Builders of small automation machines (feeders, indexing tables, belt axes) need a short AC servo motor that sits behind a gearbox or machine plate without sticking out. It starts and stops many times a minute, is washed down by hose, and must know its angle at switch-on. No holding brake is wanted. A separate amplifier feeds it and supplies 5 V, a battery line and one serial pair for the angle signal. The machine guards the shaft.

| Subject | Target or limit |
|---|---|
| Yearly volume | 30,000 |
| Works cost | at most 90 US dollars |
| Mounting face (fixed) | 80 mm square, four 6.6 mm holes on a 90 mm circle, pilot 70 h7 x 3 mm; ahead of the pilot the machine leaves room 62 mm across, up to 7.5 mm from the flange face |
| Shaft end (fixed) | 14 h6, ending 30 mm from the flange face, key 5 x 5 x 20 mm |
| Continuous output | 400 W at 3,000 r/min, in 40 °C air, on a 250 x 250 x 12 mm aluminium plate |
| Peak torque | at least 3.2 N m |
| Top speed | at least 4,000 r/min |
| Amplifier (fixed) | three phases, 119 V between leads at the continuous output and up to 180 V at top speed, 3 A continuous, 9 A peak |
| Load at the shaft tip | 200 N radial with 80 N axial |
| Rotor inertia | at most 0.45 kg cm² |
| Length behind the flange face | at most 105 mm |
| Rigid parts above the shaft axis | at most 65 mm |
| Mass | at most 2.0 kg |
| Angle signal | absolute within a turn, at least 100,000 steps |
| Protection | IP65, plugs excepted |
| Life | 15,000 h at 3,000 r/min |
| Leads (fixed) | about 0.3 m, ending in a 2 x 2 plug at 4.2 mm pitch and a 3 x 3 plug at 4.14 mm pitch |

The designer's answer:

**What the duty asks**

400 W at 3,000 r/min is 400 / 314 = 1.27 N m. For slack I design for a peak of 3.8 N m, 4,500 r/min, and 245 N radial with 98 N axial at the shaft tip. Most of the heat must leave through the flange, since a hosed motor gets no fan.

**Rotor diameter, caught between inertia and length**

Torque follows diameter squared times length, so at equal torque the inertia grows with diameter squared. I take a rotor 36.1 mm across and 30 mm long. Its magnets give 0.22 kg cm², the core with the shaft inside it 0.12, and the rest about 0.05: 0.39 in all.

A 45 mm rotor would need only 19 mm of length but bring about 0.58 kg cm², over the limit. A 30 mm rotor would need 43 mm and push the motor from 92 to 105 mm, which leaves nothing. The running gap is (37 − 36.1) / 2 = 0.45 mm.

**Ten poles, and teeth wound one at a time**

Twelve teeth with eight poles would save two magnets. Ten poles use the copper better (winding factor 0.93 against 0.87) and cog 60 times a turn instead of 24, so more weakly. The magnets then need no skew and stay plain.

A one-piece stator is wound with a needle through the slot mouths, which I expect to fill about 40% of the slot with copper. Separate teeth are wound in the open. Here 56 turns of 0.83 mm wire put 30.3 mm² of copper into the 58.8 mm² of half a slot, or 52%. At 2.7 A that is 5.0 A/mm². A phase holds about 20 m of wire, 0.8 ohm warm, so copper loss is 3 x 2.7² x 0.8 = 17 W.

I estimate 94 V between leads at 3,000 r/min with no load, under the amplifier's 119 V. At 2.7 A that gives √3 x 94 x 2.7 / 314 = 1.40 N m, or a little less after friction and iron loss. With 45 turns the same torque would take 3.4 A, more than the amplifier gives. Load raises the 94 V by √3 x 2.7 x 0.8 = 4 V for resistance, and further by the inductance, which must be worked out before the turns are fixed.

**Resin as the housing**

An aluminium tube with a shrunk-in stator conducts heat well, but the winding still needs potting against water and vibration. Moulding BMC resin round the wound stator makes housing, potting and insulation in one shot, and the cost aim decides for it. The price is poorer conduction, so the motor depends on its mounting plate.

The body is clamped between two brackets by four M4 x 65 screws, 41 mm from the axis. Peak torque puts only 3.8 / 0.041 = 93 N on that joint. At a friction of 0.15 that needs 155 N in each screw, against some 4,000 N when tightened, which leaves room for the resin's creep. Its spigots, 67.95 mm in 68 mm bores, keep both bearings in line.

The brackets are die-cast aluminium. They hold about 74 cm³ between them; in zinc they would add 0.29 kg to the motor's 1.7 and use up the mass limit.

**Shaft and bearings**

A 14 mm shaft end has to pass the front bearing, so 15 mm is the first standard bore: a 6202. A 6001 sits 54.2 mm behind it. The tip is 37.8 mm ahead of the front bearing's middle, so 200 N there loads that bearing with 200 x 92 / 54.2 = 339 N. With 80 N axial and some 80 N of spring load the equivalent is about 480 N. Taking 7.6 kN as the bearing's rating gives some 22,000 h at 3,000 r/min.

The front bearing is held both ways by shoulders and rings and bonded in its seat. The rear one slides against a wave washer, so the shaft can grow; an O-ring keeps its outer ring from creeping.

The shaft is C45. Its weakest section is the keyway's inner end. Counting only the 11 mm circle left there, 245 N x 23 mm gives 43 MPa in bending.

The rotor core is pressed on 18 H7/s6. At the least interference of 0.010 mm the pressure is about 32 MPa, and with friction of 0.12 over 25 mm it holds 48 N m. Half of that would still be six times the peak torque.

Magnets are bonded in one row. At 4,500 r/min each 9 g magnet pulls outward with 31 N, 0.13 MPa on its adhesive. A glass wrap backs the bond.

**Reading the angle**

A magnet on the shaft end with a sensor chip has fewer parts, but gives one signal cycle a turn, to be split 100,000 ways beside a motor's stray field. A glass disc with 256 lines needs each cycle split into 512: 131,072 steps. Two more tracks, of 255 and 240 lines, tell the cycles apart.

The mask stands 0.6 mm from the disc, set by a picked shim, because I put the worst end float at 0.5 mm. Lamp, sensor and board sit on one carrier that is open on one side. The head is aligned and tested on the bench, then slid over the disc against a nose on the rear bracket.

**Leads on top, water outside**

Cables leaving rearward would have to bend within the 13 mm left behind the cover, too little for a 7.2 mm cable. Both leave upward; the higher outlet ends 55 mm above the axis.

The bracket O-rings are 1.5 mm cord in 1.2 mm of height, a squeeze of 20%. The cover's bead is 1.6 mm in 1.2 mm, 25%, and runs inside every screw hole of that joint. Six moulded stops set that gap, so screw torque doesn't. Epoxy seals the four power joints and anchors the leads, under a grommet and a snap-on cap. A seal with a PTFE lip closes the shaft, since a rubber lip would need changing at about 5,000 h, a third of the life asked.

The earth lead goes to one brass strap, screwed to the rear bracket and soldered to a pin in the core. No board track carries earth current.

**Making 30,000 a year**

- Brackets: die cast, painted, then turned and milled, so they need draft and stock on the fits.
- Core segments: stamped from 0.35 mm sheet and interlocked, all to one outline, with an outer groove for the laser seam.
- Insulators, cover, carrier, outlet base and outlet cap: injection moulded; all but the insulators have draft.
- Slot liners and earth strap: blanked and folded from one thickness.
- Shaft, rotor core and encoder hub: turned; the shaft is also milled, hardened and ground.
- Disc and mask: cut glass with a chrome pattern, bonded and never clamped.

Bearings, lip seal, O-rings, retaining rings, key, screws, wave washer, lamp, sensor and plugs are bought to standard sizes.

**Order of assembly**

1. Cap, line and wind each tooth; close and weld the ring; add earth pin, connection board and strap; mould the body and turn its spigots.
2. Press the core on the shaft, bond and wrap the magnets, balance with putty in the core's dishes, magnetise, and press on the rear bearing.
3. Fit the front bearing and its ring in the front bracket, press in the rotor, and snap on the shaft ring. Slide the stator over, then add the rear bracket, tie screws and earth screw.
4. Fit shim, hub and disc; centre the disc on the turning shaft; slide in the read head; add cable, gasket and cover.
5. Solder the power leads while their terminals stand free, then add outlet base, epoxy, grommet and cap.
6. Press in the lip seal only now, because it covers the shaft ring, and over a thin sleeve that keeps the keyway from nicking its lip; then fit key, label and plugs.

**Check against the brief**

- Mounting face, shaft end, leads and plugs: met, as given (80 mm square, pilot 70 h7 x 3 mm, shaft 14 h6 to 30 mm, leads about 0.3 m). The boss round the lip seal, 56 mm across, ends 6.5 mm from the flange face, inside the room allowed.
- Continuous output: to be tested. I estimate 93 °C in the winding (class B allows 130) and 78 °C at the encoder board. A poorer mount adds some 10 K, and the motor must then be derated. Frequent starts aren't shown yet: the root-mean-square torque of the buyer's cycle must be worked out and stay within 1.27 N m.
- Peak torque: to be tested; estimated 3.8 N m at 8.1 A.
- Top speed: to be tested; the winding generates 125 V at 4,000 r/min, under the 180 V.
- Tip loads: met, 43 MPa in the shaft even at 245 N, or 50 with the shear of peak torque. Three times that for the notch is 150 MPa, and C45 bears about 250 in alternating bending.
- Inertia: met, 0.39 kg cm² of 0.45.
- Length: met, 92 mm of 105. Height: met, 55 mm of 65. Mass: met, 1.7 kg of 2.0.
- Angle signal: 131,072 steps for the 100,000 asked, met by count; accuracy to be tested.
- IP65: to be tested. As the cover creeps, I expect the bead's squeeze to fall to about 15% at its worst place.
- Life: missed until a trial shows that the seal's PTFE lip lasts. Its wear over 15,000 h, which is 127,000 km of sliding at 2.35 m/s, and its tightness under the hose are to be tested; it costs more than a rubber lip and may seal less well at rest. The front bearing reaches 22,000 h by its rating; its grease is to be tested.
- Cost: not costed, so the 90 dollars stay open until parts, labour and tooling are summed, before any tool is ordered. The resin body, machine-wound teeth and moulded cover serve it; folding 24 liners a motor needs a machine, or it works against it.

The glass disc is the fragile part. Couplings must be drawn on with the M4 thread in the shaft end, never hammered, and taking off the encoder's hub loses the disc's centring.

design.py (build123d, millimetres) builds the pieces and their assembly, and ends with product, the parts list, where each made piece names the folder of its shop programs. Its other words: bodies: what moves as one, the first standing still; joins: how the copies of a body hold; joints: a tree, each at 0 in the pose drawn; flexible: thin and springy; order: each copy with the way it comes from, and how far; show: about six seconds of the product at work; stands: false if it is held, hung or bolted down; mounted: what a wall, door or bench holds; in_place: wound, tied or threaded where it sits; yearly: how many are made in a year; spec: the ratings, loads, sizes and flows of such a product; harnesses: wires and cables with their ends, holds and runs, cut to length; tolerances: datums, sizes and fits that matter, by piece. Part 1 of 2:

FILE: design.py
"""Flat AC servo motor, 400 W: 12 teeth, 10 poles, resin-moulded stator, optical absolute encoder."""
from functools import cache
from math import acos, cos, degrees, radians, sin, sqrt, tan

from build123d import *


# The motor is built along z with y up; z = 0 is the flange face, and *_Z are places along the shaft.
# Mounting face: servo 80 flange with its 70 h7 pilot; the 14 h6 x 30 shaft is that of the servo 60 size
FLANGE, FLANGE_T, FLANGE_R = 80, 8, 5.5
BOLT_CIRCLE, BOLT_HOLE = 90, 6.6
PILOT_D, PILOT_Z, BOSS_D, BOSS_Z = 70, 3, 56, 6.5
SHAFT_D, TIP_Z, TIP_THREAD = 14, 30, 15
KEY_W, KEYWAY_W, KEY_L, KEY_DEPTH, KEY_Z = 5, 4.97, 20, 3, 17  # DIN 6885 A in a P9 keyway

# Housing
HALF, EDGE_R = 39.9, 1.5
EDGE_BREAK = 0.3  # on the brackets' cut edges that a hand meets
NOTCH_R, NOTCH_SLOPE, WASHER_ROOM = 5.3, 25, 12.8  # at the flange the notches take ISO 7089 M6 washers
BODY_Z, JOINT_Z, EAR_Z, COVER_Z, END_Z = -64, -73, -84.5, -89.5, -92
BODY_DRAFT, DRAFT = 0.5, 1
TIE_X, TIE_Y = 21, 35
TIE_L, TIE_Z = 65, -66.8
SPIGOT_D, SPIGOT_PLAY, SPIGOT_H, REGISTER_H = 68, 0.05, 3.3, 3.6
CORD, GLAND_D, GLAND_H = 1.5, 72.2, 1.2  # bracket O-rings
WEB_Z, RECESS_R, NOSE_D, NOSE_BORE = -70.5, 35, 16, 12.5
EAR_X, EAR_Y, RELIEF_X, RELIEF_Y = 35.8, 19.5, 31, 15.5
WALL, CROWN_D, EAR_BOSS, TIE_BOSS, BOSS_BLEND = 2.5, 52, 9, 10.6, 1.5
GASKET_T, GASKET_GAP, STOP_D = 1, 1.2, 5.4
BEAD_W, BEAD_T = 1, 1.6  # soft, 50 Shore A, so that the cover hardly bows
TURRET_W, TURRET_L, TURRET_Y = 26, 13, 49.3
CLAMP_X, CLAMP_Y, CLAMP_Z, CLAMP_STOP, CLAMP_THREAD = 9, 44.3, -77.2, 4.6, 4.4  # two screws in the turret
CABLE_D, SLEEVE_D, SLEEVE_SEAT, SLEEVE_Y = 7.2, 10, 9.5, 38
FERRULE_D, FERRULE_L = 8.8, 3
LABEL_L, LABEL_H, LABEL_T, LABEL_Z = 30, 24, 0.1, -25.2

# Bearings (bore, outside, width), their rings and the shaft seal
FRONT_BEARING, FRONT_Z = (15, 35, 11), -2.3
REAR_BEARING, REAR_Z = (12, 28, 8), -58
BORE_GROOVE, SHAFT_GROOVE = (37, 1.6), (14.3, 1.1)  # DIN 472 and DIN 471
FRONT_HUB_D, FRONT_HUB_Z, REAR_HUB_D = 42, -16.4, 34
SEAT_PLAY = 0.02  # for retaining compound at the front, to slide at the rear
CREEP_GROOVE = (30.5, 2)  # its O-ring centres the sliding bearing and keeps it from creeping
SEAL_D, SEAL_W, LAND_D = 30, 7, 27
WAVE_GAP, WAVE_FREE, WAVE_T, WAVE_BORE = 2, 3, 0.4, 22

# Stator; a tooth lies along x
TEETH, STACK, STACK_Z = 12, 30, -22.7
BORE_R, SHOE_X, YOKE_X, CORE_R = 18.5, 19.9, 32.8, 37.2
TOOTH_W, SLOT_MOUTH, TONGUE_R, SEAM = 5, 3, 0.8, 0.4
PEG_D, PEG_X, PEG_Y, PEG_SLOT = 1.5, 35.2, 3, 1.9
LINER_T, LINING, LAP = 0.2, 0.25, 1.5  # the slot liner, its room, and how far it laps each cap
SADDLE_R, CHEEK, INNER_CHEEK, OUTER_CHEEK, POST_W, POST_H = 0.8, 0.85, 4.7, 8, 2.8, 4.2
TURNS, WIRE_D, COIL_GAP = 56, 0.83, 0.6  # 0.9 over the enamel: 59 turns would lie in the room
PIN_D, PIN_L, PIN_X, PIN_Y, PIN_Z, WRAP_H = 1, 9, 34.7, 4.3, 0.8, 5.8
RING_T, RING_IN, RING_OUT, TAB_W, TAB_Y, HOLE_PLAY = 1.2, 20.2, 37, 11, 40, 0.3
TERMINAL_D, TERMINAL_R, TERMINAL_Y, TERMINAL_TOP, TERMINAL_LEG = 1, 1.1, 38.4, 46, 4.8

# Earth strap
STRAP_T, STRAP_W, STRAP_EYE, EYE_Y, TAG_W, TAG_Y, COLLAR_H = 0.8, 2.8, 1.4, 44.4, 6.4, 27.8, 1
EARTH_X, EARTH_Y, EARTH_PIN_L = 5.6, 23, 14

# Lead outlet
OUTLET_Z, LEAD_PITCH, LEAD_D = -58.8, 4, 2.3
PAD_Y, PLATE_W, PLATE_L, PLATE_Y, PLATE_Z = 41, 23.4, 11.2, 42.2, -57.9
CAP_W, CAP_L, CAP_WALL, CAP_Y, CAP_TOP = 19, 9.8, 1, 44.5, 55
NECK_Y, BARB_Y, BARB_PITCH, BAND_Y = 51.6, 49.7, 6, 51.2
WELL_W, WELL_L = 15.1, 5.4
GROMMET_W, GROMMET_L, GROMMET_T, GROMMET_HOLE = 16.8, 7.6, 3, 1.9

# Rotor
POLES, POLE_ARC = 10, 34  # N45SH magnets; 10 poles on 12 teeth cog so little that they need no skew
SEAT_D, COLLAR_D, PRESS = 18, 20.5, 0.04  # the core sits H7/s6
YOKE_D, MAGNET_D, WRAP_D, BOND = 27, 35.6, 36.1, 0.05
DISH_D, DISH_H = 24.5, 1.5  # both ends of the core are dished for balancing putty
STUB_D, STUB_Z, STUB_THREAD = 8, -77.2, 8

# Encoder
HUB_Z, HUB_END_Z, HUB_D, HUB_FLANGE_D, HUB_SINK = -70, -79.5, 12, 18, 6.72
SHIM_T = 0.3  # picked from 0.1 to 0.5 to set 0.6 between disc and mask
DISC_D, DISC_BORE, DISC_T, DISC_Z, TRACK_R = 33, 14, 1, -77, 14
TRACKS, TRACK_W = ((TRACK_R + 1, 256), (TRACK_R, 255), (TRACK_R - 1, 240)), 0.8  # radius and lines; each cycle is split into 512
CARRIER_D, CARRIER_BORE, CARRIER_H, ARM_L, TONGUE_W, LUG_R = 40, 36, 10.3, 12, 11, 21.5
LAMP_D, LAMP_Z, LAMP_LEAD_R, LAMP_PITCH = 4.7, -72.3, 22, 2.54
SENSOR_W, SENSOR_T, MASK_T = 5, 1.7, 0.5
BOARD_T, ENCODER_D, ENCODER_FLAT, ENCODER_HOLE, ADJUST_HOLE = 1.6, 50, 20, 9, 3.2

# Plugs: ways a side and pitch
POWER_PLUG, ENCODER_PLUG, PLUG_BODY, PLUG_NOSE = (2, 4.2), (3, 4.14), 11, 9

BOLT_XY = BOLT_CIRCLE / 2 / sqrt(2)
HALF_PITCH = 180 / TEETH
STACK_END_Z, MIDDLE_Z = STACK_Z - STACK, STACK_Z - STACK / 2
COIL_X0, COIL_X1, EYE_W, SADDLE = SHOE_X + LINING, YOKE_X - LINING, TOOTH_W + 2 * LINING, LAP + SADDLE_R
TOOTH_ANGLE = degrees(acos(EARTH_X / PEG_X))  # the first tooth lies under the earth strap
RING_Z = STACK_END_Z - OUTER_CHEEK
REGISTER_Z, STRAP_Z = BODY_Z - REGISTER_H, RING_Z - RING_T - STRAP_T / 2
CORE_STOP_Z, GROMMET_Y = STACK_Z - DISH_H, CAP_TOP - CAP_WALL - GROMMET_T
RIM_Z, CABLE_Z = JOINT_Z - GASKET_GAP, JOINT_Z - GASKET_GAP / 2
ENCODER_Z, SOCKET_Z = WEB_Z - CARRIER_H, STUB_Z - SHIM_T
FRONT_SEAT, REAR_SEAT, SPIGOT_FIT = FRONT_BEARING[1] + SEAT_PLAY, REAR_BEARING[1] + SEAT_PLAY, SPIGOT_D - SPIGOT_PLAY
FRONT_END_Z, REAR_END_Z = FRONT_Z - FRONT_BEARING[2], REAR_Z - REAR_BEARING[2]
SEAL_Z, REAR_HUB_Z, POCKET_Z = BOSS_Z - SEAL_W - 0.3, REAR_Z + 0.5, REAR_END_Z - WAVE_GAP
UP, DOWN = (Align.CENTER, Align.CENTER, Align.MIN), (Align.CENTER, Align.CENTER, Align.MAX)
CUT = Mode.SUBTRACT


def polar(r, angle):
    return r * cos(radians(angle)), r * sin(radians(angle))


def half_width(x):
    """How far a coil may reach to each side of its tooth."""
    return x * tan(radians(HALF_PITCH)) - COIL_GAP / 2


def corners(x, y):
    return [(x, y), (-x, y), (-x, -y), (x, -y)]


BOLTS, TIES, EARS = corners(BOLT_XY, BOLT_XY), corners(TIE_X, TIE_Y), corners(EAR_X, EAR_Y)
LUGS, CLAMPS = [(-LUG_R, 0), (LUG_R, 0)], [(-CLAMP_X, CLAMP_Y), (CLAMP_X, CLAMP_Y)]
EARTH, EARTH_PIN = (EARTH_X, EARTH_Y), polar(PEG_X, TOOTH_ANGLE)
LEADS = [(k - 1.5) * LEAD_PITCH for k in range(4)]
BACK = Rot(180, 0, 0)
TOOTH_PLACES = [Rot(0, 0, TOOTH_ANGLE + 2 * k * HALF_PITCH) for k in range(TEETH)]
FRONT_CAPS, REAR_CAPS = ([t * end for t in TOOTH_PLACES] for end in (Pos(0, 0, STACK_Z), Pos(0, 0, STACK_END_Z) * BACK))
LINER_PLACES = [t * Pos(0, 0, MIDDLE_Z) * side for t in TOOTH_PLACES for side in (Pos(), BACK)]
PIN_SEATS = [Pos(PIN_X, y, PIN_Z) for y in (PIN_Y, -PIN_Y)]
PIN_PLACES = [cap * seat for cap in REAR_CAPS for seat in PIN_SEATS]
TERMINAL_PLACES = [Pos(x, TERMINAL_Y, OUTLET_Z + TERMINAL_R) for x in LEADS[:3]]
RING_PLACE, EARTH_PIN_PLACE = Pos(0, 0, RING_Z - RING_T), Pos(*EARTH_PIN, STRAP_Z - STRAP_T)
STANDING = Pos(0, 0, OUTLET_Z) * Rot(-90, 0, 0)  # the outlet's pieces are built upright

# The middle lines of the folded pieces: the liner in x and y, the strap in y and z
LINER_IN, FLAP_OUT = LINER_T / 2, (COIL_GAP - LINER_T) / 2 - 0.05
LINER_PATH = [(SHOE_X + LINER_IN, half_width(SHOE_X) - 0.1), (SHOE_X + LINER_IN, TOOTH_W / 2 + LINER_IN), (YOKE_X - LINER_IN, TOOTH_W / 2 + LINER_IN),
              *[(x, half_width(x) + FLAP_OUT) for x in (YOKE_X - LINER_IN, SHOE_X + LINER_IN)]]
STRAP_PATH = [(EARTH_Y - TAG_W / 2, REGISTER_Z + STRAP_T / 2), (TAG_Y, REGISTER_Z + STRAP_T / 2), (TAG_Y, STRAP_Z), (TERMINAL_Y, STRAP_Z), (TERMINAL_Y, OUTLET_Z), (TERMINAL_TOP, OUTLET_Z)]


def turned(*points):
    """A solid of revolution through (diameter, z) points; a third number rounds that corner."""
    with BuildPart() as solid:
        with BuildSketch(Plane.XZ) as section:
            Polygon(*[(d / 2, z) for d, z, *_ in points], align=None)
            for d, z, radius in (point for point in points if len(point) == 3):
                fillet(section.vertices().sort_by_distance((d / 2, z, 0))[0], radius)
        revolve(axis=Axis.Z)
    return solid.part


def raised(sketch, z0, z1, draft=0):
    """The sketch drawn from z0 to z1, narrowing by the draft."""
    with BuildPart() as solid:
        for face in sketch.faces():
            extrude(Pos(0, 0, z0) * (face if face.normal_at().Z * (z1 - z0) > 0 else -face), abs(z1 - z0), taper=draft)
    return solid.part


def rods(places, d, z0, z1, d1=None):
    """Upright pins or holes at (x, y) places."""
    return [Pos(*xy) * turned((0, z0), (d, z0), (d1 or d, z1), (0, z1)) for xy in places]


def folded(path, t):
    """The section of a strip that is bent along the path at a radius of its thickness."""
    with BuildLine() as middle:
        FilletPolyline(*path, radius=1.5 * t)
    with BuildSketch() as section:
        trace(middle.line, t)
    return section.sketch


def outline(inset=0):
    """The housing's section: a square, notched round the mounting bolts."""
    arm, slope = BOLT_XY - NOTCH_R, radians(NOTCH_SLOPE)
    ramp = lambda x: BOLT_XY - (NOTCH_R + inset) / cos(slope) + (BOLT_XY - x) * tan(slope)
    with BuildSketch() as section:
        Polygon((0, 0), (HALF - inset, 0), (HALF - inset, ramp(HALF - inset)), (arm - inset, ramp(arm - inset)), (arm - inset, HALF - inset), (0, HALF - inset), align=None)
        fillet(section.vertices().sort_by_distance((arm, arm, 0))[0], NOTCH_R + inset)
        fillet([section.vertices().sort_by_distance(p)[0] for p in ((HALF, arm, 0), (arm, HALF, 0))], EDGE_R)
        mirror(about=Plane.YZ)
        mirror(about=Plane.XZ)
    return section.sketch


def reliefs(grow=0):
    """The four corners that are sunk for the cover screws."""
    with BuildSketch() as section:
        with Locations(*corners(RELIEF_X + 10, RELIEF_Y + 10)):
            RectangleRounded(20 + 2 * grow, 20 + 2 * grow, 3 + grow)
    return section.sketch


def turret_outline(inset=0):
    """The housing's section with the encoder cable's turret on top."""
    with BuildSketch() as section:
        add(outline(inset))
        with Locations((0, HALF)):
            RectangleRounded(TURRET_W - 2 * inset, 2 * (TURRET_Y - HALF - inset), 1)
    return section.sketch


def turret(inset, z0, z1):
    with BuildPart() as block:
        with BuildSketch(mode=Mode.PRIVATE) as section:
            with Locations((0, TURRET_Y - inset - 6)):
                RectangleRounded(TURRET_W - 2 * inset, 12, 1.2)
        add(raised(section.sketch, z0, z1, DRAFT))
        fillet(block.faces().sort_by_distance((0, TURRET_Y - 6, 2 * z1 - z0))[0].edges(), 0.9)
    return block.part


def cable_way(d, y0=RECESS_R - 1, y1=TURRET_Y + 1):
    return Pos(0, y0, CABLE_Z) * Rot(-90, 0, 0) * turned((0, 0), (d, 0), (d, y1 - y0), (0, y1 - y0))


def cable_seat():
    """In the rear bracket: the grommet's seat, the neck that stops the ferrule, and the ferrule's trough."""
    return [cable_way(SLEEVE_SEAT, SLEEVE_Y), cable_way(CABLE_D + 0.4), cable_way(FERRULE_D + 0.4, RECESS_R - FERRULE_L - 2, RECESS_R)]


# Housing

@cache
def make_front_bracket():
    outer, (groove_d, groove_w) = FRONT_SEAT, BORE_GROOVE
    register_z = REGISTER_H - FLANGE_T
    with BuildPart() as bracket:
        with BuildSketch(Plane.XY.offset(-FLANGE_T)):
            RectangleRounded(FLANGE, FLANGE, FLANGE_R)
        extrude(amount=FLANGE_T, taper=1.5)
        chamfer(bracket.faces().filter_by(Plane.XY).edges(), EDGE_BREAK)
        add(turned((0, 0), (PILOT_D, 0), (PILOT_D, PILOT_Z - 0.4), (PILOT_D - 0.8, PILOT_Z), (BOSS_D, PILOT_Z), (BOSS_D - 0.4, BOSS_Z), (0, BOSS_Z)))
        fillet([e for e in bracket.edges().filter_by(GeomType.CIRCLE) if abs(2 * e.radius - BOSS_D) < 1], 0.8)
        # O-ring step, register and cored room
        add(turned((0, -FLANGE_T), (GLAND_D, -FLANGE_T), (GLAND_D, GLAND_H - FLANGE_T), (SPIGOT_D, GLAND_H - FLANGE_T), (SPIGOT_D, register_z),
                   (SPIGOT_D - 2, register_z), (SPIGOT_D - 2.8, -0.3, 1.5), (BOSS_D - 4, -0.3, 1), (BOSS_D - 6, PILOT_Z, 1.2),
                   (FRONT_HUB_D + 1.2, PILOT_Z, 1.2), (FRONT_HUB_D, -FLANGE_T)), mode=CUT)
        add(turned((0, FRONT_HUB_Z), (FRONT_HUB_D - 1, FRONT_HUB_Z), (FRONT_HUB_D, -FLANGE_T), (FRONT_HUB_D, 0), (0, 0)))
        # seats of the 15 x 30 x 7 seal, the 6202 bearing and its DIN 472 ring
        add(turned((0, BOSS_Z), (SEAL_D + 0.6, BOSS_Z), (SEAL_D, BOSS_Z - 0.5), (SEAL_D, SEAL_Z), (LAND_D, SEAL_Z), (LAND_D, FRONT_Z), (outer, FRONT_Z),
                   (outer, FRONT_END_Z), (groove_d, FRONT_END_Z), (groove_d, FRONT_END_Z - groove_w), (outer, FRONT_END_Z - groove_w),
                   (outer, FRONT_HUB_Z + 0.3), (outer + 0.6, FRONT_HUB_Z), (0, FRONT_HUB_Z)), mode=CUT)
        add(rods(BOLTS, BOLT_HOLE, -FLANGE_T, 0) + rods(TIES, 4, -FLANGE_T, 0), mode=CUT)
        chamfer([e for e in bracket.edges().filter_by(GeomType.CIRCLE) if abs(2 * e.radius - BOLT_HOLE) < 0.01], EDGE_BREAK)
    return bracket.part


@cache
def make_rear_bracket():
    outer, (groove_d, groove_w), middle_z = REAR_SEAT, CREEP_GROOVE, (REAR_Z + REAR_END_Z) / 2
    with BuildPart() as bracket:
        add(raised(outline(), JOINT_Z, BODY_Z, DRAFT))
        add(turret(0, JOINT_Z, CABLE_Z + TURRET_L / 2))
        chamfer(bracket.faces().sort_by(Axis.Z)[0].edges(), EDGE_BREAK)
        add(cable_seat(), mode=CUT)
        # O-ring step, register, encoder recess round the nose that locates the carrier, bearing hub and screw bosses
        add(turned((0, BODY_Z), (GLAND_D, BODY_Z), (GLAND_D, BODY_Z - GLAND_H), (SPIGOT_D, BODY_Z - GLAND_H), (SPIGOT_D, REGISTER_Z), (0, REGISTER_Z)), mode=CUT)
        add(turned((NOSE_D, JOINT_Z), (2 * RECESS_R, JOINT_Z), (2 * RECESS_R, WEB_Z), (NOSE_D, WEB_Z)), mode=CUT)
        add(turned((0, WEB_Z), (REAR_HUB_D + 5, WEB_Z), (REAR_HUB_D + 5, REGISTER_Z), (REAR_HUB_D + 1, REGISTER_Z, 1), (REAR_HUB_D, REAR_HUB_Z), (0, REAR_HUB_Z)))
        add(rods(LUGS, 6, REGISTER_Z, BODY_Z - 1, 5.6))
        # sliding seat of the 6001 bearing, room for the wave washer, and a gap seal round the encoder hub
        add(turned((0, REAR_HUB_Z), (outer + 0.8, REAR_HUB_Z), (outer, REAR_HUB_Z - 0.4), (outer, POCKET_Z), (NOSE_BORE, POCKET_Z), (NOSE_BORE, JOINT_Z), (0, JOINT_Z)), mode=CUT)
        add(rods([(0, 0)], groove_d, middle_z - groove_w / 2, middle_z + groove_w / 2), mode=CUT)
        add(rods(TIES, 4.5, JOINT_Z, BODY_Z) + rods(TIES, 7.4, JOINT_Z, TIE_Z) + rods(EARS, 3, JOINT_Z, BODY_Z), mode=CUT)
        add(rods(LUGS, 2.5, WEB_Z, BODY_Z) + rods([EARTH], 3.4, WEB_Z, BODY_Z), mode=CUT)
        add(rods(CLAMPS, 2.5, JOINT_Z, JOINT_Z + CLAMP_THREAD) + rods(CLAMPS, 2.05, JOINT_Z, JOINT_Z + CLAMP_THREAD + 0.7), mode=CUT)
    return bracket.part


@cache
def make_stator_body():
    front_z, rear_z, lean = SPIGOT_H - FLANGE_T, BODY_Z - SPIGOT_H, 2 * tan(radians(BODY_DRAFT))
    middle_z, floor_z, bore, mouth = (BODY_Z - FLANGE_T) / 2, STACK_Z + OUTER_CHEEK + 1.5, 2 * BORE_R, SPIGOT_D - 8
    with BuildPart() as body:
        add(raised(outline(), BODY_Z, -FLANGE_T, BODY_DRAFT))
        add(rods(BOLTS, 2 * NOTCH_R - 0.2, BODY_Z, -FLANGE_T, WASHER_ROOM), mode=CUT)
        with Locations((0, PAD_Y - 2, BODY_Z)):
            Box(PLATE_W, 4, PLATE_Z + PLATE_L / 2 - BODY_Z, align=UP)
        add(STANDING * well(PLATE_Y, 0.15))  # this plinth locates the outlet
        # spigots, bore and the rooms for both bearing hubs
        add(turned((0, front_z), (SPIGOT_FIT - 0.8, front_z), (SPIGOT_FIT, front_z - 0.4), (SPIGOT_FIT, rear_z + 0.4), (SPIGOT_FIT - 0.8, rear_z), (0, rear_z)))
        add(turned((0, front_z), (mouth + 0.6, front_z), (mouth, floor_z + 1), (mouth - 2, floor_z), (FRONT_HUB_D + 0.6, floor_z), (FRONT_HUB_D, FRONT_HUB_Z - 0.3),
                   (bore + 0.8, FRONT_HUB_Z - 0.3), (bore + 0.1, STACK_END_Z), (bore + 0.5, BODY_Z - 0.5), (mouth, BODY_Z - 0.5), (mouth + 0.2, rear_z), (0, rear_z)), mode=CUT)
        for end in (-FLANGE_T, BODY_Z):
            add(rods(TIES, 4.4, middle_z, end, 4.4 + 1.1 * lean * abs(end - middle_z)), mode=CUT)
        add(wound_stator(), mode=CUT)
    return body.part


@cache
def make_cover():
    with BuildPart(mode=Mode.PRIVATE) as room:
        add(raised(outline(WALL + 0.1), RIM_Z, COVER_Z + WALL, DRAFT))
        add(rods(EARS, EAR_BOSS, RIM_Z, COVER_Z, EAR_BOSS + 0.6) + rods(TIES, TIE_BOSS, RIM_Z, COVER_Z, TIE_BOSS + 0.6), mode=CUT)
        fillet(room.edges().filter_by(lambda e: e.geom_type not in (GeomType.LINE, GeomType.CIRCLE)), BOSS_BLEND)  # where the bosses meet the walls
        add(raised(reliefs(WALL + 0.2), COVER_Z, EAR_Z + WALL, DRAFT), mode=CUT)
        for z in (EAR_Z + WALL, COVER_Z + WALL):  # where the sunk corners and the floor meet them
            fillet(room.edges().filter_by_position(Axis.Z, z - 0.01, z + 0.01).filter_by(lambda e: not e.is_interior), WALL / 2)
        add(turned((0, COVER_Z + WALL), (CROWN_D + 3.4, COVER_Z + WALL), (CROWN_D - 1.6, END_Z + WALL), (0, END_Z + WALL)))
    with BuildPart() as cover:
        add(raised(outline(0.1), RIM_Z, COVER_Z, DRAFT))
        add(raised(reliefs(), COVER_Z, EAR_Z, DRAFT), mode=CUT)
        fillet(cover.faces().sort_by(Axis.Z)[0].edges(), 0.8)
        add(turned((0, COVER_Z), (CROWN_D + 5, COVER_Z), (CROWN_D, END_Z), (0, END_Z)))
        add(turret(0.1, RIM_Z, CABLE_Z - TURRET_L / 2))
        add(rods(EARS, STOP_D, RIM_Z, JOINT_Z) + rods(CLAMPS, CLAMP_STOP, RIM_Z, JOINT_Z))  # the screws clamp these stops, which set the gasket's squeeze
        add([room.part, cable_way(SLEEVE_SEAT), *rods(EARS, 3.4, EAR_Z, JOINT_Z, 3.6), *rods(TIES, 6, RIM_Z, COVER_Z + WALL, 5.5)], mode=CUT)
        add(rods(CLAMPS, 2.8, CLAMP_Z, JOINT_Z, 2.9) + rods(CLAMPS, 5.4, CLAMP_Z, CABLE_Z - TURRET_L / 2, 5.5), mode=CUT)
    return cover.part


@cache
def make_cover_gasket():
    """A loose web with a narrow bead and the encoder cable's grommet; these two are drawn free, and squeezed by a quarter and a fifth."""
    with BuildSketch() as inside:  # the bead follows the cover's inner edge, inside all screw holes
        add(outline(WALL - 0.15))
        for places, d in ((EARS, EAR_BOSS), (TIES, TIE_BOSS)):
            with Locations(*places):
                Circle(d / 2 - 0.25, mode=CUT)
    sealed = inside.faces().sort_by(SortBy.AREA)[-1]
    with BuildPart() as gasket:
        with BuildSketch(Plane.XY.offset(CABLE_Z)):
            add(turret_outline(0.3))
            Circle(RECESS_R + 0.5, mode=CUT)
            for places, d in ((EARS, STOP_D), (CLAMPS, CLAMP_STOP)):
                with Locations(*places):
                    Circle(d / 2 + 0.2, mode=CUT)
        extrude(amount=GASKET_T / 2, both=True)
        with BuildSketch(Plane.XY.offset(CABLE_Z)):
            offset(sealed, BEAD_W)
            add(sealed, mode=CUT)
        extrude(amount=BEAD_T / 2, both=True)
        add(cable_way(SLEEVE_D, SLEEVE_Y, TURRET_Y - 0.3))
        add(cable_way(CABLE_D), mode=CUT)
    return gasket.part


def make_label():
    with BuildPart() as label:
        with BuildSketch():
            RectangleRounded(LABEL_L, LABEL_H, 0.5)
        extrude(amount=LABEL_T)
    return label.part


# Stator

@cache
def make_core_segment():
    half = radians(HALF_PITCH)
    shoe = polar(BORE_R, HALF_PITCH - degrees(SLOT_MOUTH / 2 / BORE_R))
    side = [shoe, (SHOE_X, SHOE_X * tan(half) - SLOT_MOUTH / 2), (SHOE_X, TOOTH_W / 2), (YOKE_X, TOOTH_W / 2), (YOKE_X, YOKE_X * tan(half)), polar(CORE_R, HALF_PITCH)]
    joint_r = (YOKE_X / cos(half) + CORE_R) / 2
    with BuildPart() as segment:
        with BuildSketch(Plane.XY.offset(STACK_END_Z)) as section:
            with BuildLine():
                mirror(Polyline(*side), Plane.XZ)
                for (x, y), r in ((side[0], BORE_R), (side[-1], CORE_R)):
                    ThreePointArc((x, y), (r, 0), (x, -y))
            make_face()
            fillet([v for v in section.vertices() if abs(abs(v.Y) - TOOTH_W / 2) < 0.01], 2 * LINER_T)
            chamfer([section.vertices().sort_by_distance((*polar(CORE_R, a), 0))[0] for a in (-HALF_PITCH, HALF_PITCH)], SEAM)
            with Locations((PEG_X, 0), (PEG_X, -PEG_Y)):  # for the earth pin, and for the peg that locates each cap
                Circle(PEG_D / 2, mode=CUT)
            with Locations((PEG_X, PEG_Y)):  # the other peg only keeps the cap from turning
                SlotOverall(PEG_SLOT, PEG_D, rotation=90, mode=CUT)
            with Locations(polar(joint_r, HALF_PITCH)):
                Circle(TONGUE_R)
            with Locations(polar(joint_r, -HALF_PITCH)):
                Circle(TONGUE_R, mode=CUT)
        extrude(amount=STACK, dir=(0, 0, 1))
    return segment.part


@cache
def make_front_insulator():
    """Caps one end of a tooth, which lies below z = 0; two pegs locate it, and the coil holds it."""
    with BuildPart() as cap:
        with Locations(((SHOE_X + YOKE_X) / 2, 0)):
            Box(YOKE_X - SHOE_X, TOOTH_W, SADDLE, align=UP)
        fillet(cap.edges().filter_by(Axis.X).group_by(Axis.Z)[-1], SADDLE_R)
        with BuildSketch():  # the inner cheek shuts off on the stator mould's mandrel
            with Locations((SHOE_X, 0)):
                Trapezoid(2 * half_width(SHOE_X) - 1, 2.5, 60, rotation=90, align=(Align.CENTER, Align.MIN))
            Circle(BORE_R + 0.4, mode=CUT)
        extrude(amount=INNER_CHEEK)
        with Locations((YOKE_X + CHEEK / 2, 0)):
            Box(CHEEK, 2 * half_width(YOKE_X) - 1, OUTER_CHEEK, align=UP)
        with Locations((PIN_X, 0)), GridLocations(0, 2 * PIN_Y, 1, 2):
            Box(POST_W, POST_W, POST_H, align=UP)
            with Locations((0, 0, POST_H)):
                Box(2 * POST_W, POST_W, OUTER_CHEEK, align=UP, mode=CUT)
        with Locations((PIN_X, 0)), GridLocations(0, 2 * PEG_Y, 1, 2):
            Box(POST_W, 2, 1, align=UP)
            with Locations((PEG_X - PIN_X, 0)):
                Cylinder(PEG_D / 2 - 0.02, 2.5, align=DOWN)
    return cap.part


@cache
def make_rear_insulator():
    """The same cap, moulded round the two coil pins."""
    return make_front_insulator() - [seat * make_coil_pin() for seat in PIN_SEATS]


@cache
def make_slot_liner():
    """Lines one side of a tooth; its flap is folded over the wound coil, and parts it from the next phase."""
    with BuildPart() as liner:
        extrude(folded(LINER_PATH, LINER_T), amount=STACK / 2 + LAP, both=True)
    return liner.part


@cache
def make_coil(solid=False):
    build, eye_l = half_width(COIL_X1) - EYE_W / 2, STACK + 2 * SADDLE
    back = Plane((COIL_X1, 0, MIDDLE_Z), x_dir=(0, 1, 0), z_dir=(-1, 0, 0))
    with BuildPart() as coil:
        with BuildSketch(back):
            RectangleRounded(EYE_W + 2 * build, eye_l + 2 * build, SADDLE_R + build)
        extrude(amount=COIL_X1 - COIL_X0, taper=HALF_PITCH)
        if not solid:
            with BuildSketch(back):
                RectangleRounded(EYE_W, eye_l, SADDLE_R)
            extrude(amount=COIL_X1 - COIL_X0, mode=CUT)
            # start and finish run out to the pins and wrap round them, clear of the plastic
            with Locations(*[(PIN_X, y, STACK_END_Z - WRAP_H) for y in (-PIN_Y, PIN_Y)]):
                Cylinder(WIRE_D / 2, PIN_X - COIL_X1 + 0.5, rotation=(0, 90, 0), align=DOWN)
                Cylinder(PIN_D / 2 + WIRE_D, 1.6)
                Cylinder(PIN_D / 2, 2, mode=CUT)
    return coil.part


def make_coil_pin():
    with BuildPart() as pin:
        Cylinder(PIN_D / 2, PIN_L, align=UP)
    return pin.part


@cache
def make_connection_board(solid=False):
    with BuildPart() as board:
        with BuildSketch():
            Circle(RING_OUT)
            with Locations((LEADS[1], TAB_Y - 4)):
                RectangleRounded(TAB_W, 8, 1)
            Circle(RING_IN, mode=CUT)
        extrude(amount=RING_T)
        if not solid:
            for places, d in ((PIN_PLACES, PIN_D), (TERMINAL_PLACES, TERMINAL_D), ([EARTH_PIN_PLACE], PEG_D)):
                add(rods([tuple(p.position)[:2] for p in places], d + HOLE_PLAY, 0, RING_T), mode=CUT)
    return board.part


@cache
def make_lead_terminal():
    """The leg stands in the connection board; the lead is wrapped through the hook."""
    r, high = TERMINAL_R, TERMINAL_TOP - TERMINAL_Y - TERMINAL_R - TERMINAL_D / 2
    with BuildPart() as terminal:
        with BuildLine():
            FilletPolyline((0, 0, -TERMINAL_LEG), (0, 0, 0), (0, high, 0), radius=r)
            ThreePointArc((0, high, 0), (0, high + r, -r), (0, high, -2 * r))
            Line((0, high, -2 * r), (0, high - 1, -2 * r))
        with BuildSketch(Plane.XY.offset(-TERMINAL_LEG)):
            Circle(TERMINAL_D / 2)
        sweep()
    return terminal.part


@cache
def make_earth_strap(solid=False):
    """One piece from the earth lead's eye, over the core's pin, to a tapped tag that stands free of the resin and gives as it is screwed to the rear bracket."""
    with BuildPart() as strap:
        extrude(Plane.YZ.offset(EARTH_X) * folded(STRAP_PATH, STRAP_T), amount=STRAP_W / 2, both=True)
        with BuildSketch(Plane.XY.offset(REGISTER_Z)):
            with Locations(EARTH):
                RectangleRounded(TAG_W, TAG_W, 1.2)
        extrude(amount=STRAP_T)
        add(rods([EARTH], 3 + STRAP_T, REGISTER_Z, REGISTER_Z + STRAP_T + COLLAR_H))
        if not solid:
            for place, d in ((EARTH, 3), (EARTH_PIN, PEG_D), ((EARTH_X, EYE_Y), STRAP_EYE)):
                add(rods([place], d, REGISTER_Z, OUTLET_Z + STRAP_T), mode=CUT)
    return strap.part


@cache
def wound_stator():
    """All that stands in the stator mould."""
    # the resin fills the slots' mouths, but no hairline gaps
    joint = TOOTH_ANGLE - HALF_PITCH
    with BuildPart() as ring:
        add(turned((2 * BORE_R, STACK_Z), (2 * CORE_R, STACK_Z), (2 * CORE_R, STACK_END_Z), (2 * BORE_R, STACK_END_Z)))
        add(turned((2 * BORE_R, STACK_Z + INNER_CHEEK), (2 * SHOE_X, STACK_Z + INNER_CHEEK), (2 * SHOE_X, STACK_END_Z - INNER_CHEEK), (2 * BORE_R, STACK_END_Z - INNER_CHEEK)))
        with Locations((0, 0, MIDDLE_Z)), PolarLocations(SHOE_X, TEETH, joint):
            Box(4, SLOT_MOUTH - 0.2, STACK + 2 * INNER_CHEEK, mode=CUT)
        with BuildSketch(Plane.XY.offset(MIDDLE_Z)):  # the liners, and crevices between the coils
            RegularPolygon(YOKE_X, TEETH, major_radius=False, rotation=joint)
            RegularPolygon(SHOE_X, TEETH, major_radius=False, rotation=joint, mode=CUT)
        extrude(amount=STACK / 2 + INNER_CHEEK, both=True)
        for z, way, depth in ((STACK_END_Z, -1, 5), (STACK_Z, 1, 1)):  # wedges under the connection board and beside the outer cheeks
            with BuildSketch(Plane.XY.offset(z)):
                RegularPolygon(YOKE_X, TEETH, major_radius=False, rotation=joint)
                RegularPolygon(YOKE_X - depth, TEETH, major_radius=False, rotation=joint, mode=CUT)
            extrude(amount=way * OUTER_CHEEK)
        with Locations(*PIN_PLACES), Locations((YOKE_X - PIN_X, 0, POST_H - PIN_Z)):  # round the wrapped pins
            Box(PIN_X + POST_W / 2 - YOKE_X, POST_W, OUTER_CHEEK - POST_H, align=(Align.MIN, Align.CENTER, Align.MIN))
        with Locations((EARTH_X, TAG_Y + STRAP_T / 2, STRAP_Z)):  # between the strap's bend and the board
            Box(STRAP_W, 2 * STRAP_T, STRAP_T)
        with Locations(EARTH_PIN_PLACE):
            Cylinder(PEG_D / 2, EARTH_PIN_L, align=UP)
    sets = [(FRONT_CAPS + REAR_CAPS, make_front_insulator()), (TOOTH_PLACES, make_coil(True)), (PIN_PLACES, make_coil_pin()), ([RING_PLACE], make_connection_board(True)),
            (TERMINAL_PLACES, make_lead_terminal()), ([Pos()], make_earth_strap(True))]
    return ring.part + [place * piece for places, piece in sets for place in places]


# Lead outlet, built upright: z is the height over the shaft, and -y looks toward the flange

def well(top=NECK_Y, play=0):
    """The room in the outlet's neck, open to the stator."""
    with BuildPart() as room:
        with BuildSketch(Plane.XY.offset(NECK_Y)):
            RectangleRounded(WELL_W - play, WELL_L - play, 0.5)
        extrude(amount=PAD_Y - NECK_Y, taper=BODY_DRAFT)
        split(bisect_by=Plane.XY.offset(top), keep=Keep.BOTTOM)
    return room.part


@cache
def make_outlet_base():
    w, l = CAP_W - 2 * CAP_WALL - 0.2, CAP_L - 2 * CAP_WALL - 0.2
    with BuildPart() as base:
        with Locations((0, OUTLET_Z - PLATE_Z, PAD_Y)):
            Box(PLATE_W, PLATE_L, PLATE_Y - PAD_Y, align=UP)
        with BuildSketch(Plane.XY.offset(PLATE_Y)):
            RectangleRounded(w + 0.05, l + 0.05, 0.6)
        extrude(amount=NECK_Y - PLATE_Y, taper=BODY_DRAFT)
        add(well(), mode=CUT)
        with BuildSketch(Plane.YZ):
            Polygon((l / 2 - 0.3, BARB_Y), (l / 2 + 0.45, BARB_Y), (l / 2 + 0.45, BARB_Y + 0.2), (l / 2 - 0.3, BARB_Y + 1.5), align=None)
            mirror(about=Plane.YZ)
        barbs = extrude(amount=0.9, both=True, mode=Mode.PRIVATE)
        with GridLocations(BARB_PITCH, 0, 3, 1):
            add(barbs)
    return base.part


@cache
def make_outlet_potting():
    """Seals the terminals to the stator's resin, parts the four joints and anchors the leads."""
    terminals = [STANDING.inverse() * piece for piece in (make_earth_strap(True), *(place * make_lead_terminal() for place in TERMINAL_PLACES))]
    with BuildPart() as potting:
        add(well(GROMMET_Y))
        split(bisect_by=Plane.XY.offset(PLATE_Y))
        add(terminals + rods([(x, 0) for x in LEADS], LEAD_D, TERMINAL_TOP - 0.5, GROMMET_Y), mode=CUT)
    return potting.part


@cache
def make_outlet_cap():
    with BuildPart() as cap:
        with BuildSketch(Plane.XY.offset(CAP_Y)):
            RectangleRounded(CAP_W + 0.1, CAP_L + 0.1, 0.7)
        extrude(amount=CAP_TOP - CAP_Y, taper=BODY_DRAFT)
        with Locations((0, -CAP_L / 2 + 0.1, BAND_Y)):
            Box(CAP_W - 1.6, 0.8, CAP_TOP - BAND_Y, align=UP)
        with BuildSketch(Plane.XY.offset(CAP_Y)):
            RectangleRounded(CAP_W - 2 * CAP_WALL + 0.1, CAP_L - 2 * CAP_WALL + 0.1, 0.5)
        extrude(amount=CAP_TOP - CAP_WALL - CAP_Y, taper=BODY_DRAFT, mode=CUT)
        with Locations((0, 0, BARB_Y)), GridLocations(BARB_PITCH, 0, 3, 1):
            Box(2.4, CAP_L + 2, BAND_Y - BARB_Y, align=UP, mode=CUT)
        with Locations((0, -CAP_L / 2, BAND_Y + 1.7)), GridLocations(BARB_PITCH, 0, 3, 1):
            Box(1.6, 3, 1.6, mode=CUT)
        with Locations((0, 1.9, CAP_TOP)), GridLocations(CAP_W, 0, 2, 1):
            Box(0.8, 1.6, 1.6, align=DOWN, mode=CUT)
        add(rods([(x, 0) for x in LEADS], LEAD_D + 0.4, NECK_Y, CAP_TOP), mode=CUT)
    return cap.part


@cache
def make_lead_grommet():
    with BuildPart() as grommet:  # squeezed by a fifth between neck and cap, and stretched a fifth by each lead
        with BuildSketch(Plane.XY.offset(CAP_TOP - CAP_WALL)):
            RectangleRounded(GROMMET_W, GROMMET_L, 0.6)
            with GridLocations(LEAD_PITCH, 0, 4, 1):
                Circle(GROMMET_HOLE / 2, mode=CUT)
        extrude(amount=-GROMMET_T)
    return grommet.part


# Rotor

FRONT_D, REAR_D = FRONT_BEARING[0] + 0.008, REAR_BEARING[0] + 0.006  # k5 seats
TRACK_D = FRONT_BEARING[0] - 0.03  # the bearing passes over the seal's track without scoring it
SHAFT_PROFILE = [(SHAFT_D - 1, TIP_Z), (SHAFT_D, TIP_Z - 0.5), (SHAFT_D, BOSS_Z), (TRACK_D, BOSS_Z - 0.8), (TRACK_D, FRONT_Z + 1), (FRONT_D, FRONT_Z),
                 (FRONT_D, FRONT_END_Z), (COLLAR_D, FRONT_END_Z), (COLLAR_D, CORE_STOP_Z), (SEAT_D + PRESS, CORE_STOP_Z), (SEAT_D + PRESS, STACK_END_Z),
                 (REAR_D + 4, STACK_END_Z - 2.5), (REAR_D + 4, REAR_Z), (REAR_D, REAR_Z), (REAR_D, REAR_END_Z - 0.5),
                 (STUB_D - 0.02, REAR_END_Z - 3), (STUB_D - 0.02, STUB_Z + 0.5), (STUB_D - 1, STUB_Z)]
RELIEF_W = 1.5
SHAFT_GROOVES = [(SHAFT_GROOVE[0], FRONT_Z, SHAFT_GROOVE[1]), (FRONT_BEARING[0] - 0.4, FRONT_END_Z, RELIEF_W),  # diameter, rear side, width
                 (SEAT_D - 0.4, CORE_STOP_Z - RELIEF_W, RELIEF_W), (REAR_BEARING[0] - 0.4, REAR_Z - RELIEF_W, RELIEF_W)]


@cache
def make_shaft():
    with BuildPart() as shaft:
        add(turned((0, TIP_Z), *SHAFT_PROFILE, (0, STUB_Z)))
        for d, z, w in SHAFT_GROOVES:
            add(turned((d, z), (COLLAR_D, z), (COLLAR_D, z + w), (d, z + w)), mode=CUT)
        with BuildSketch(Plane.YZ.offset(SHAFT_D / 2 - KEY_DEPTH)):
            with Locations((0, KEY_Z)):
                SlotOverall(KEY_L + 0.2, KEYWAY_W, rotation=90)
        extrude(amount=KEY_W, mode=CUT)
        # M4 for drawing on a coupling, M3 for the encoder hub
        for z, way, d, core, thread in ((TIP_Z, -1, 4, 3.3, TIP_THREAD), (STUB_Z, 1, 3, 2.5, STUB_THREAD)):
            add(turned((0, z), (d + 0.8, z), (d, z + way * 0.7), (d, z + way * thread), (core, z + way * thread),
                       (core, z + way * (thread + 2.5)), (0, z + way * (thread + 2.5 + 0.3 * core))), mode=CUT)
    return shaft.part


def make_rotor_core():
    end = [(SEAT_D, DISH_H + 0.5), (SEAT_D + 1, DISH_H), (DISH_D, DISH_H), (DISH_D, 0), (YOKE_D - 0.6, 0), (YOKE_D, 0.3)]
    return turned(*end, *[(d, STACK - z) for d, z in reversed(end)])


def make_magnet():
    with BuildPart() as magnet:
        with BuildSketch(Plane.XZ):
            with Locations((YOKE_D / 2 + BOND, BOND)):
                Rectangle((MAGNET_D - YOKE_D) / 2 - BOND, STACK - 2 * BOND, align=(Align.MIN, Align.MIN))
        revolve(axis=Axis.Z, revolution_arc=POLE_ARC)
    return magnet.part


def make_wrap():
    return turned((MAGNET_D + BOND, 0), (WRAP_D, 0), (WRAP_D, STACK), (MAGNET_D + BOND, STACK))


# Encoder

HUB_PROFILE = [(HUB_D - 0.6, HUB_Z), (HUB_D, HUB_Z - 0.3), (HUB_D, DISC_Z + 1.5), (HUB_FLANGE_D, DISC_Z + 1.5), (HUB_FLANGE_D, DISC_Z),
               (DISC_BORE - 0.5, DISC_Z), (DISC_BORE - 0.5, HUB_END_Z + 0.3), (DISC_BORE - 1.1, HUB_END_Z)]


def make_encoder_hub():
    return turned(*HUB_PROFILE, (HUB_SINK, HUB_END_Z), (3.4, HUB_END_Z + (HUB_SINK - 3.4) / 2), (3.4, SOCKET_Z), (STUB_D, SOCKET_Z), (STUB_D, HUB_Z - 0.3), (STUB_D + 0.6, HUB_Z))


def make_code_disc():
    return turned((DISC_BORE, 0), (DISC_D, 0), (DISC_D, DISC_T), (DISC_BORE, DISC_T))


def make_mask():
    with BuildPart() as mask:
        Box(SENSOR_W, SENSOR_W, MASK_T, align=UP)
    return mask.part


@cache
def make_carrier():
    """Open toward +y, so that the finished read head slides over the disc until its tongue meets the bracket's nose."""
    lean = 2 * (LAMP_Z - ENCODER_Z) * tan(radians(DRAFT))
    with BuildSketch() as wall:
        for d, mode in ((CARRIER_D, Mode.ADD), (CARRIER_BORE, CUT)):
            with Locations((0, ARM_L)):
                SlotCenterToCenter(2 * ARM_L, d, rotation=90, mode=mode)
        with Locations((0, ARM_L)):
            Rectangle(2 * CARRIER_D, 2 * CARRIER_D, align=(Align.CENTER, Align.MIN), mode=CUT)
    with BuildPart() as carrier:
        add([raised(wall.sketch, LAMP_Z, WEB_Z), raised(wall.sketch, LAMP_Z, ENCODER_Z, DRAFT)])
        add(rods(LUGS, 6, WEB_Z, LAMP_Z) + rods(LUGS, 6, LAMP_Z, ENCODER_Z, 6 - lean))
        add(rods(LUGS, 2.8, LAMP_Z, WEB_Z) + rods(LUGS, 2.8, LAMP_Z, ENCODER_Z, 2.8 + lean), mode=CUT)
        with BuildSketch(Plane.XY.offset(WEB_Z)):
            Rectangle(TONGUE_W, CARRIER_BORE / 2 + 0.5, align=(Align.CENTER, Align.MAX))
            Circle(NOSE_D / 2, mode=CUT)
            with Locations((0, -TRACK_R)):
                Circle(LAMP_D / 2 + 0.08, mode=CUT)
        extrude(amount=LAMP_Z - WEB_Z - 2.8)
        with Locations((0, -TRACK_R - 2, LAMP_Z)):
            Box(LAMP_D + 2, 10, 3, align=UP, mode=CUT)  # room for the lamp's rim and leads
    return carrier.part


@cache
def make_encoder_board():
    with BuildPart() as board:
        with BuildSketch():
            Circle(ENCODER_D / 2)
            with Locations((0, -ENCODER_FLAT)):
                Rectangle(ENCODER_D, ENCODER_D, align=(Align.CENTER, Align.MAX), mode=CUT)  # way for the cable's cores
            Circle(ENCODER_HOLE / 2, mode=CUT)
            with Locations(*LUGS):
                Circle(ADJUST_HOLE / 2, mode=CUT)
            with Locations((0, LAMP_LEAD_R)), GridLocations(LAMP_PITCH, 0, 2, 1):
                Circle(0.4, mode=CUT)
        extrude(amount=BOARD_T)
    return board.part


# Bought parts

def make_lamp():
    with BuildPart() as lamp:
        add(turned((0, -0.3), (LAMP_D + 0.7, -0.3), (LAMP_D + 0.7, 0), (LAMP_D, 0), (LAMP_D, 3), (LAMP_D - 0.7, 3), (LAMP_D - 0.7, 4), (0, 4)))
        fillet(lamp.edges().sort_by(Axis.Z)[-1], 0.95)
        x, top = TRACK_R - LAMP_LEAD_R, LAMP_Z - ENCODER_Z + BOARD_T + 0.8
        for y in (-LAMP_PITCH / 2, LAMP_PITCH / 2):
            with BuildLine() as lead:
                FilletPolyline((0, y, 0), (0, y, -0.9), (x, y, -0.9), (x, y, top), radius=0.4)
            with BuildSketch():
                with Locations((0, y)):
                    Circle(0.22)
            sweep(path=lead.line)
    return lamp.part


def make_sensor():
    with BuildPart() as sensor:
        Box(SENSOR_W, SENSOR_W, SENSOR_T, align=UP)
    return sensor.part


def make_bearing(bore, outside, width):
    """Inner and outer ring."""
    race = bore + 0.32 * (outside - bore)
    inner = turned((bore, 0), (race, 0), (race, width), (bore, width))
    outer = turned((race + 0.4, 0), (outside - 0.6, 0), (outside, 0.3), (outside, width - 0.3), (outside - 0.6, width), (race + 0.4, width))
    balls = lambda play: Pos(0, 0, width / 2) * Torus((bore + outside) / 4, 0.11 * (outside - bore) + play)
    return inner - balls(0.02), outer + balls(0)


def make_circlip(groove, back, thickness):
    """A ring that sits on the groove's floor; back is its other diameter."""
    eye_r = back / 2 + (0.3 if back > groove else -0.3)
    with BuildPart() as ring:
        with BuildSketch():
            Circle(max(groove, back) / 2)
            Circle(min(groove, back) / 2, mode=CUT)
            Rectangle(3, groove, align=(Align.CENTER, Align.MIN), mode=CUT)
            with Locations(*[(x, sqrt(eye_r**2 - x**2)) for x in (-3.2, 3.2)]):
                Circle(1.5)
                Circle(0.7, mode=CUT)
        extrude(amount=thickness)
    return ring.part


def make_wave_washer():
    rise = (WAVE_FREE - WAVE_T) / 2  # drawn at its free height, so it reaches 0.5 into each seat
    rims = [Edge.make_spline([Vector(*polar(d / 2, a), rise * cos(radians(3 * a))) for a in range(0, 360, 10)], periodic=True) for d in (WAVE_BORE, REAR_BEARING[1] - 0.6)]
    return Solid.extrude(Face.make_surface_from_curves(*rims), (0, 0, WAVE_T))


def make_oil_seal():
    """Rubber outside for the seat, and a PTFE lip that lies on the shaft without a spring."""
    d = FRONT_BEARING[0]
    return turned((d + 2.6, 0), (SEAL_D - 0.8, 0), (SEAL_D + 0.2, 0.6), (SEAL_D + 0.2, SEAL_W), (SEAL_D - 2.6, SEAL_W), (SEAL_D - 3.6, 1.8), (d + 4.6, 1.8),
                  (d + 1.5, 4), (d + 1.5, 5.2), (d - 0.1, 5.2), (d - 0.1, 3.6))


def make_o_ring(bore):
    with BuildPart() as ring:
        Torus((bore + CORD) / 2, CORD / 2)
    return ring.part


def make_earth_pin():
    with BuildPart() as pin:
        Cylinder(PEG_D / 2, EARTH_PIN_L, align=UP)
        Cylinder(PEG_D / 2 - 0.3, EARTH_PIN_L, align=UP, mode=CUT)
        Box(0.2, PEG_D, EARTH_PIN_L, align=(Align.CENTER, Align.MIN, Align.MIN), mode=CUT)
    return pin.part


def make_ferrule():
    return turned((CABLE_D, 0), (FERRULE_D, 0), (FERRULE_D, FERRULE_L), (CABLE_D, FERRULE_L))


def make_key():
    with BuildPart() as key:
        with BuildSketch():
            SlotOverall(KEY_L, KEY_W)
        extrude(amount=KEY_W)
    return key.part


def make_cap_screw(d, length, head, socket):
    with BuildPart() as screw:
        add(turned((0, -length), (0.77 * d, -length), (d, 0.12 * d - length), (d, 0), (head, 0), (head, 0.9 * d), (0.9 * head, d), (0, d)))
        with BuildSketch(Plane.XY.offset(d)):
            RegularPolygon(socket / 2, 6, major_radius=False)
        extrude(amount=-0.55 * d, mode=CUT)
    return screw.part

def make_flat_screw(d, length, head, socket):
    with BuildPart() as screw:
        add(turned((0, -length), (0.77 * d, -length), (d, 0.12 * d - length), (d, (d - head) / 2), (head, 0), (0, 0)))
        with BuildSketch():
            RegularPolygon(socket / 2, 6, major_radius=False)
        extrude(amount=-0.4 * d, mode=CUT)
    return screw.part


def make_pan_screw(d, length, head, high):
    with BuildPart() as screw:
        add(turned((0, -length), (0.77 * d, -length), (d, 0.12 * d - length), (d, 0), (head, 0), (head, high), (0, high)))
        fillet(screw.edges().sort_by(Axis.Z)[-1], 0.55 * high)
        with Locations((0, 0, high)), PolarLocations(0, 2, angular_range=180):
            Box(0.5 * head, 0.2 * d, 0.6 * high, align=DOWN, mode=CUT)
    return screw.part


def make_washer():
    return turned((3.2, 0), (7, 0), (7, 0.5), (3.2, 0.5))


def make_spring_washer():
    with BuildPart() as washer:
        add(turned((3.1, 0), (6.2, 0), (6.2, 0.8), (3.1, 0.8)))
        Box(0.5, 7, 2, align=(Align.CENTER, Align.MIN, Align.CENTER), mode=CUT)
    return washer.part


def make_shim():
    return turned((3.1, 0), (6, 0), (6, SHIM_T), (3.1, SHIM_T))


def make_lock_washer():
    with BuildPart() as washer:
        add(turned((3.2, 0), (6, 0), (6, 0.4), (3.2, 0.4)))
        with PolarLocations(3, 6):
            Box(1.4, 1, 1, mode=CUT)
    return washer.part


def make_plug(ways, pitch):
    """The wires enter at z = 0; the latch is on the +y side."""
    side = ways * pitch + 1.2
    with BuildPart() as plug:
        Box(side, side, PLUG_BODY, align=UP)
        with Locations((0, 0, PLUG_BODY)), GridLocations(pitch, pitch, ways, ways):
            Box(3.5, 3.5, PLUG_NOSE, align=UP)
            with Locations((0, 0, 1)):
                Box(2.2, 2.2, PLUG_NOSE, align=UP, mode=CUT)
        with BuildSketch(Plane.YZ):
            with Locations((side / 2, 0)):
                Polygon((0, 7), (2, 7), (2.6, 2), (3.6, 2), (3, 8), (3, 17), (1, 15.5), (2, 15.5), (2, 9), (0, 9), align=None)
        extrude(amount=1.7, both=True)
    return plug.part


AXIS_H = FLANGE / 2
MOTOR = Pos(0, 0, AXIS_H) * Plane.YZ.location
POWER_END, ENCODER_END = (70, 65, PLUG_BODY + PLUG_NOSE), (55, 90, PLUG_BODY + PLUG_NOSE)


def at(z, x=0, y=0):
    return MOTOR * Pos(x, y, z)


if __name__ == "__main__":
    front_inner, front_outer = make_bearing(*FRONT_BEARING)
    rear_inner, rear_outer = make_bearing(*REAR_BEARING)
    pin, magnet, o_ring, washer = make_coil_pin(), make_magnet(), make_o_ring(SPIGOT_D), make_washer()
    tie_screw, cover_screw, board_screw = make_cap_screw(4, TIE_L, 7, 3), make_pan_screw(3, 20, 5.6, 2.4), make_pan_screw(2.5, 16, 5, 2.1)
    label_x = (LABEL_Z - BODY_Z) * tan(radians(BODY_DRAFT)) - HALF
    assembly = Compound(children=[
        MOTOR * make_front_bracket(),  # Front bracket-1
        MOTOR * make_stator_body(),  # Stator body-1
        MOTOR * make_rear_bracket(),  # Rear bracket-1
        MOTOR * make_cover_gasket(),  # Cover gasket-1
        MOTOR * make_cover(),  # Cover-1
        at(LABEL_Z, label_x) * Rot(0, BODY_DRAFT - 90, 0) * make_label(),  # Label-1
        *[at(z) * o_ring for z in (GLAND_H / 2 - FLANGE_T, BODY_Z - GLAND_H / 2)],  # O-ring
        *[at(TIE_Z, *xy) * BACK * tie_screw for xy in TIES],  # Tie screw
        *[at(EAR_Z, *xy) * BACK * washer for xy in EARS],  # Washer
        *[at(EAR_Z - 0.5, *xy) * BACK * make_spring_washer() for xy in EARS],  # Spring washer
        *[at(EAR_Z - 1.3, *xy) * BACK * cover_screw for xy in EARS],  # Cover screw
        *[at(CLAMP_Z, *xy) * BACK * make_pan_screw(2.5, 8, 5, 2.1) for xy in CLAMPS],  # Turret screw
        at(CABLE_Z, 0, RECESS_R) * Rot(90, 0, 0) * make_ferrule(),  # Cable ferrule-1
        *[MOTOR * place * make_core_segment() for place in TOOTH_PLACES],  # Core segment
        *[MOTOR * place * make_front_insulator() for place in FRONT_CAPS],  # Front insulator
        *[MOTOR * place * make_rear_insulator() for place in REAR_CAPS],  # Rear insulator
        *[MOTOR * place * make_slot_liner() for place in LINER_PLACES],  # Slot liner
        *[MOTOR * place * make_coil() for place in TOOTH_PLACES],  # Coil
        *[MOTOR * place * pin for place in PIN_PLACES],  # Coil pin
        MOTOR * RING_PLACE * make_connection_board(),  # Connection board-1
        *[MOTOR * place * make_lead_terminal() for place in TERMINAL_PLACES],  # Lead terminal
        MOTOR * make_earth_strap(),  # Earth strap-1
        MOTOR * EARTH_PIN_PLACE * make_earth_pin(),  # Earth pin-1
        at(WEB_Z, *EARTH) * BACK * make_lock_washer(),  # Earth lock washer-1
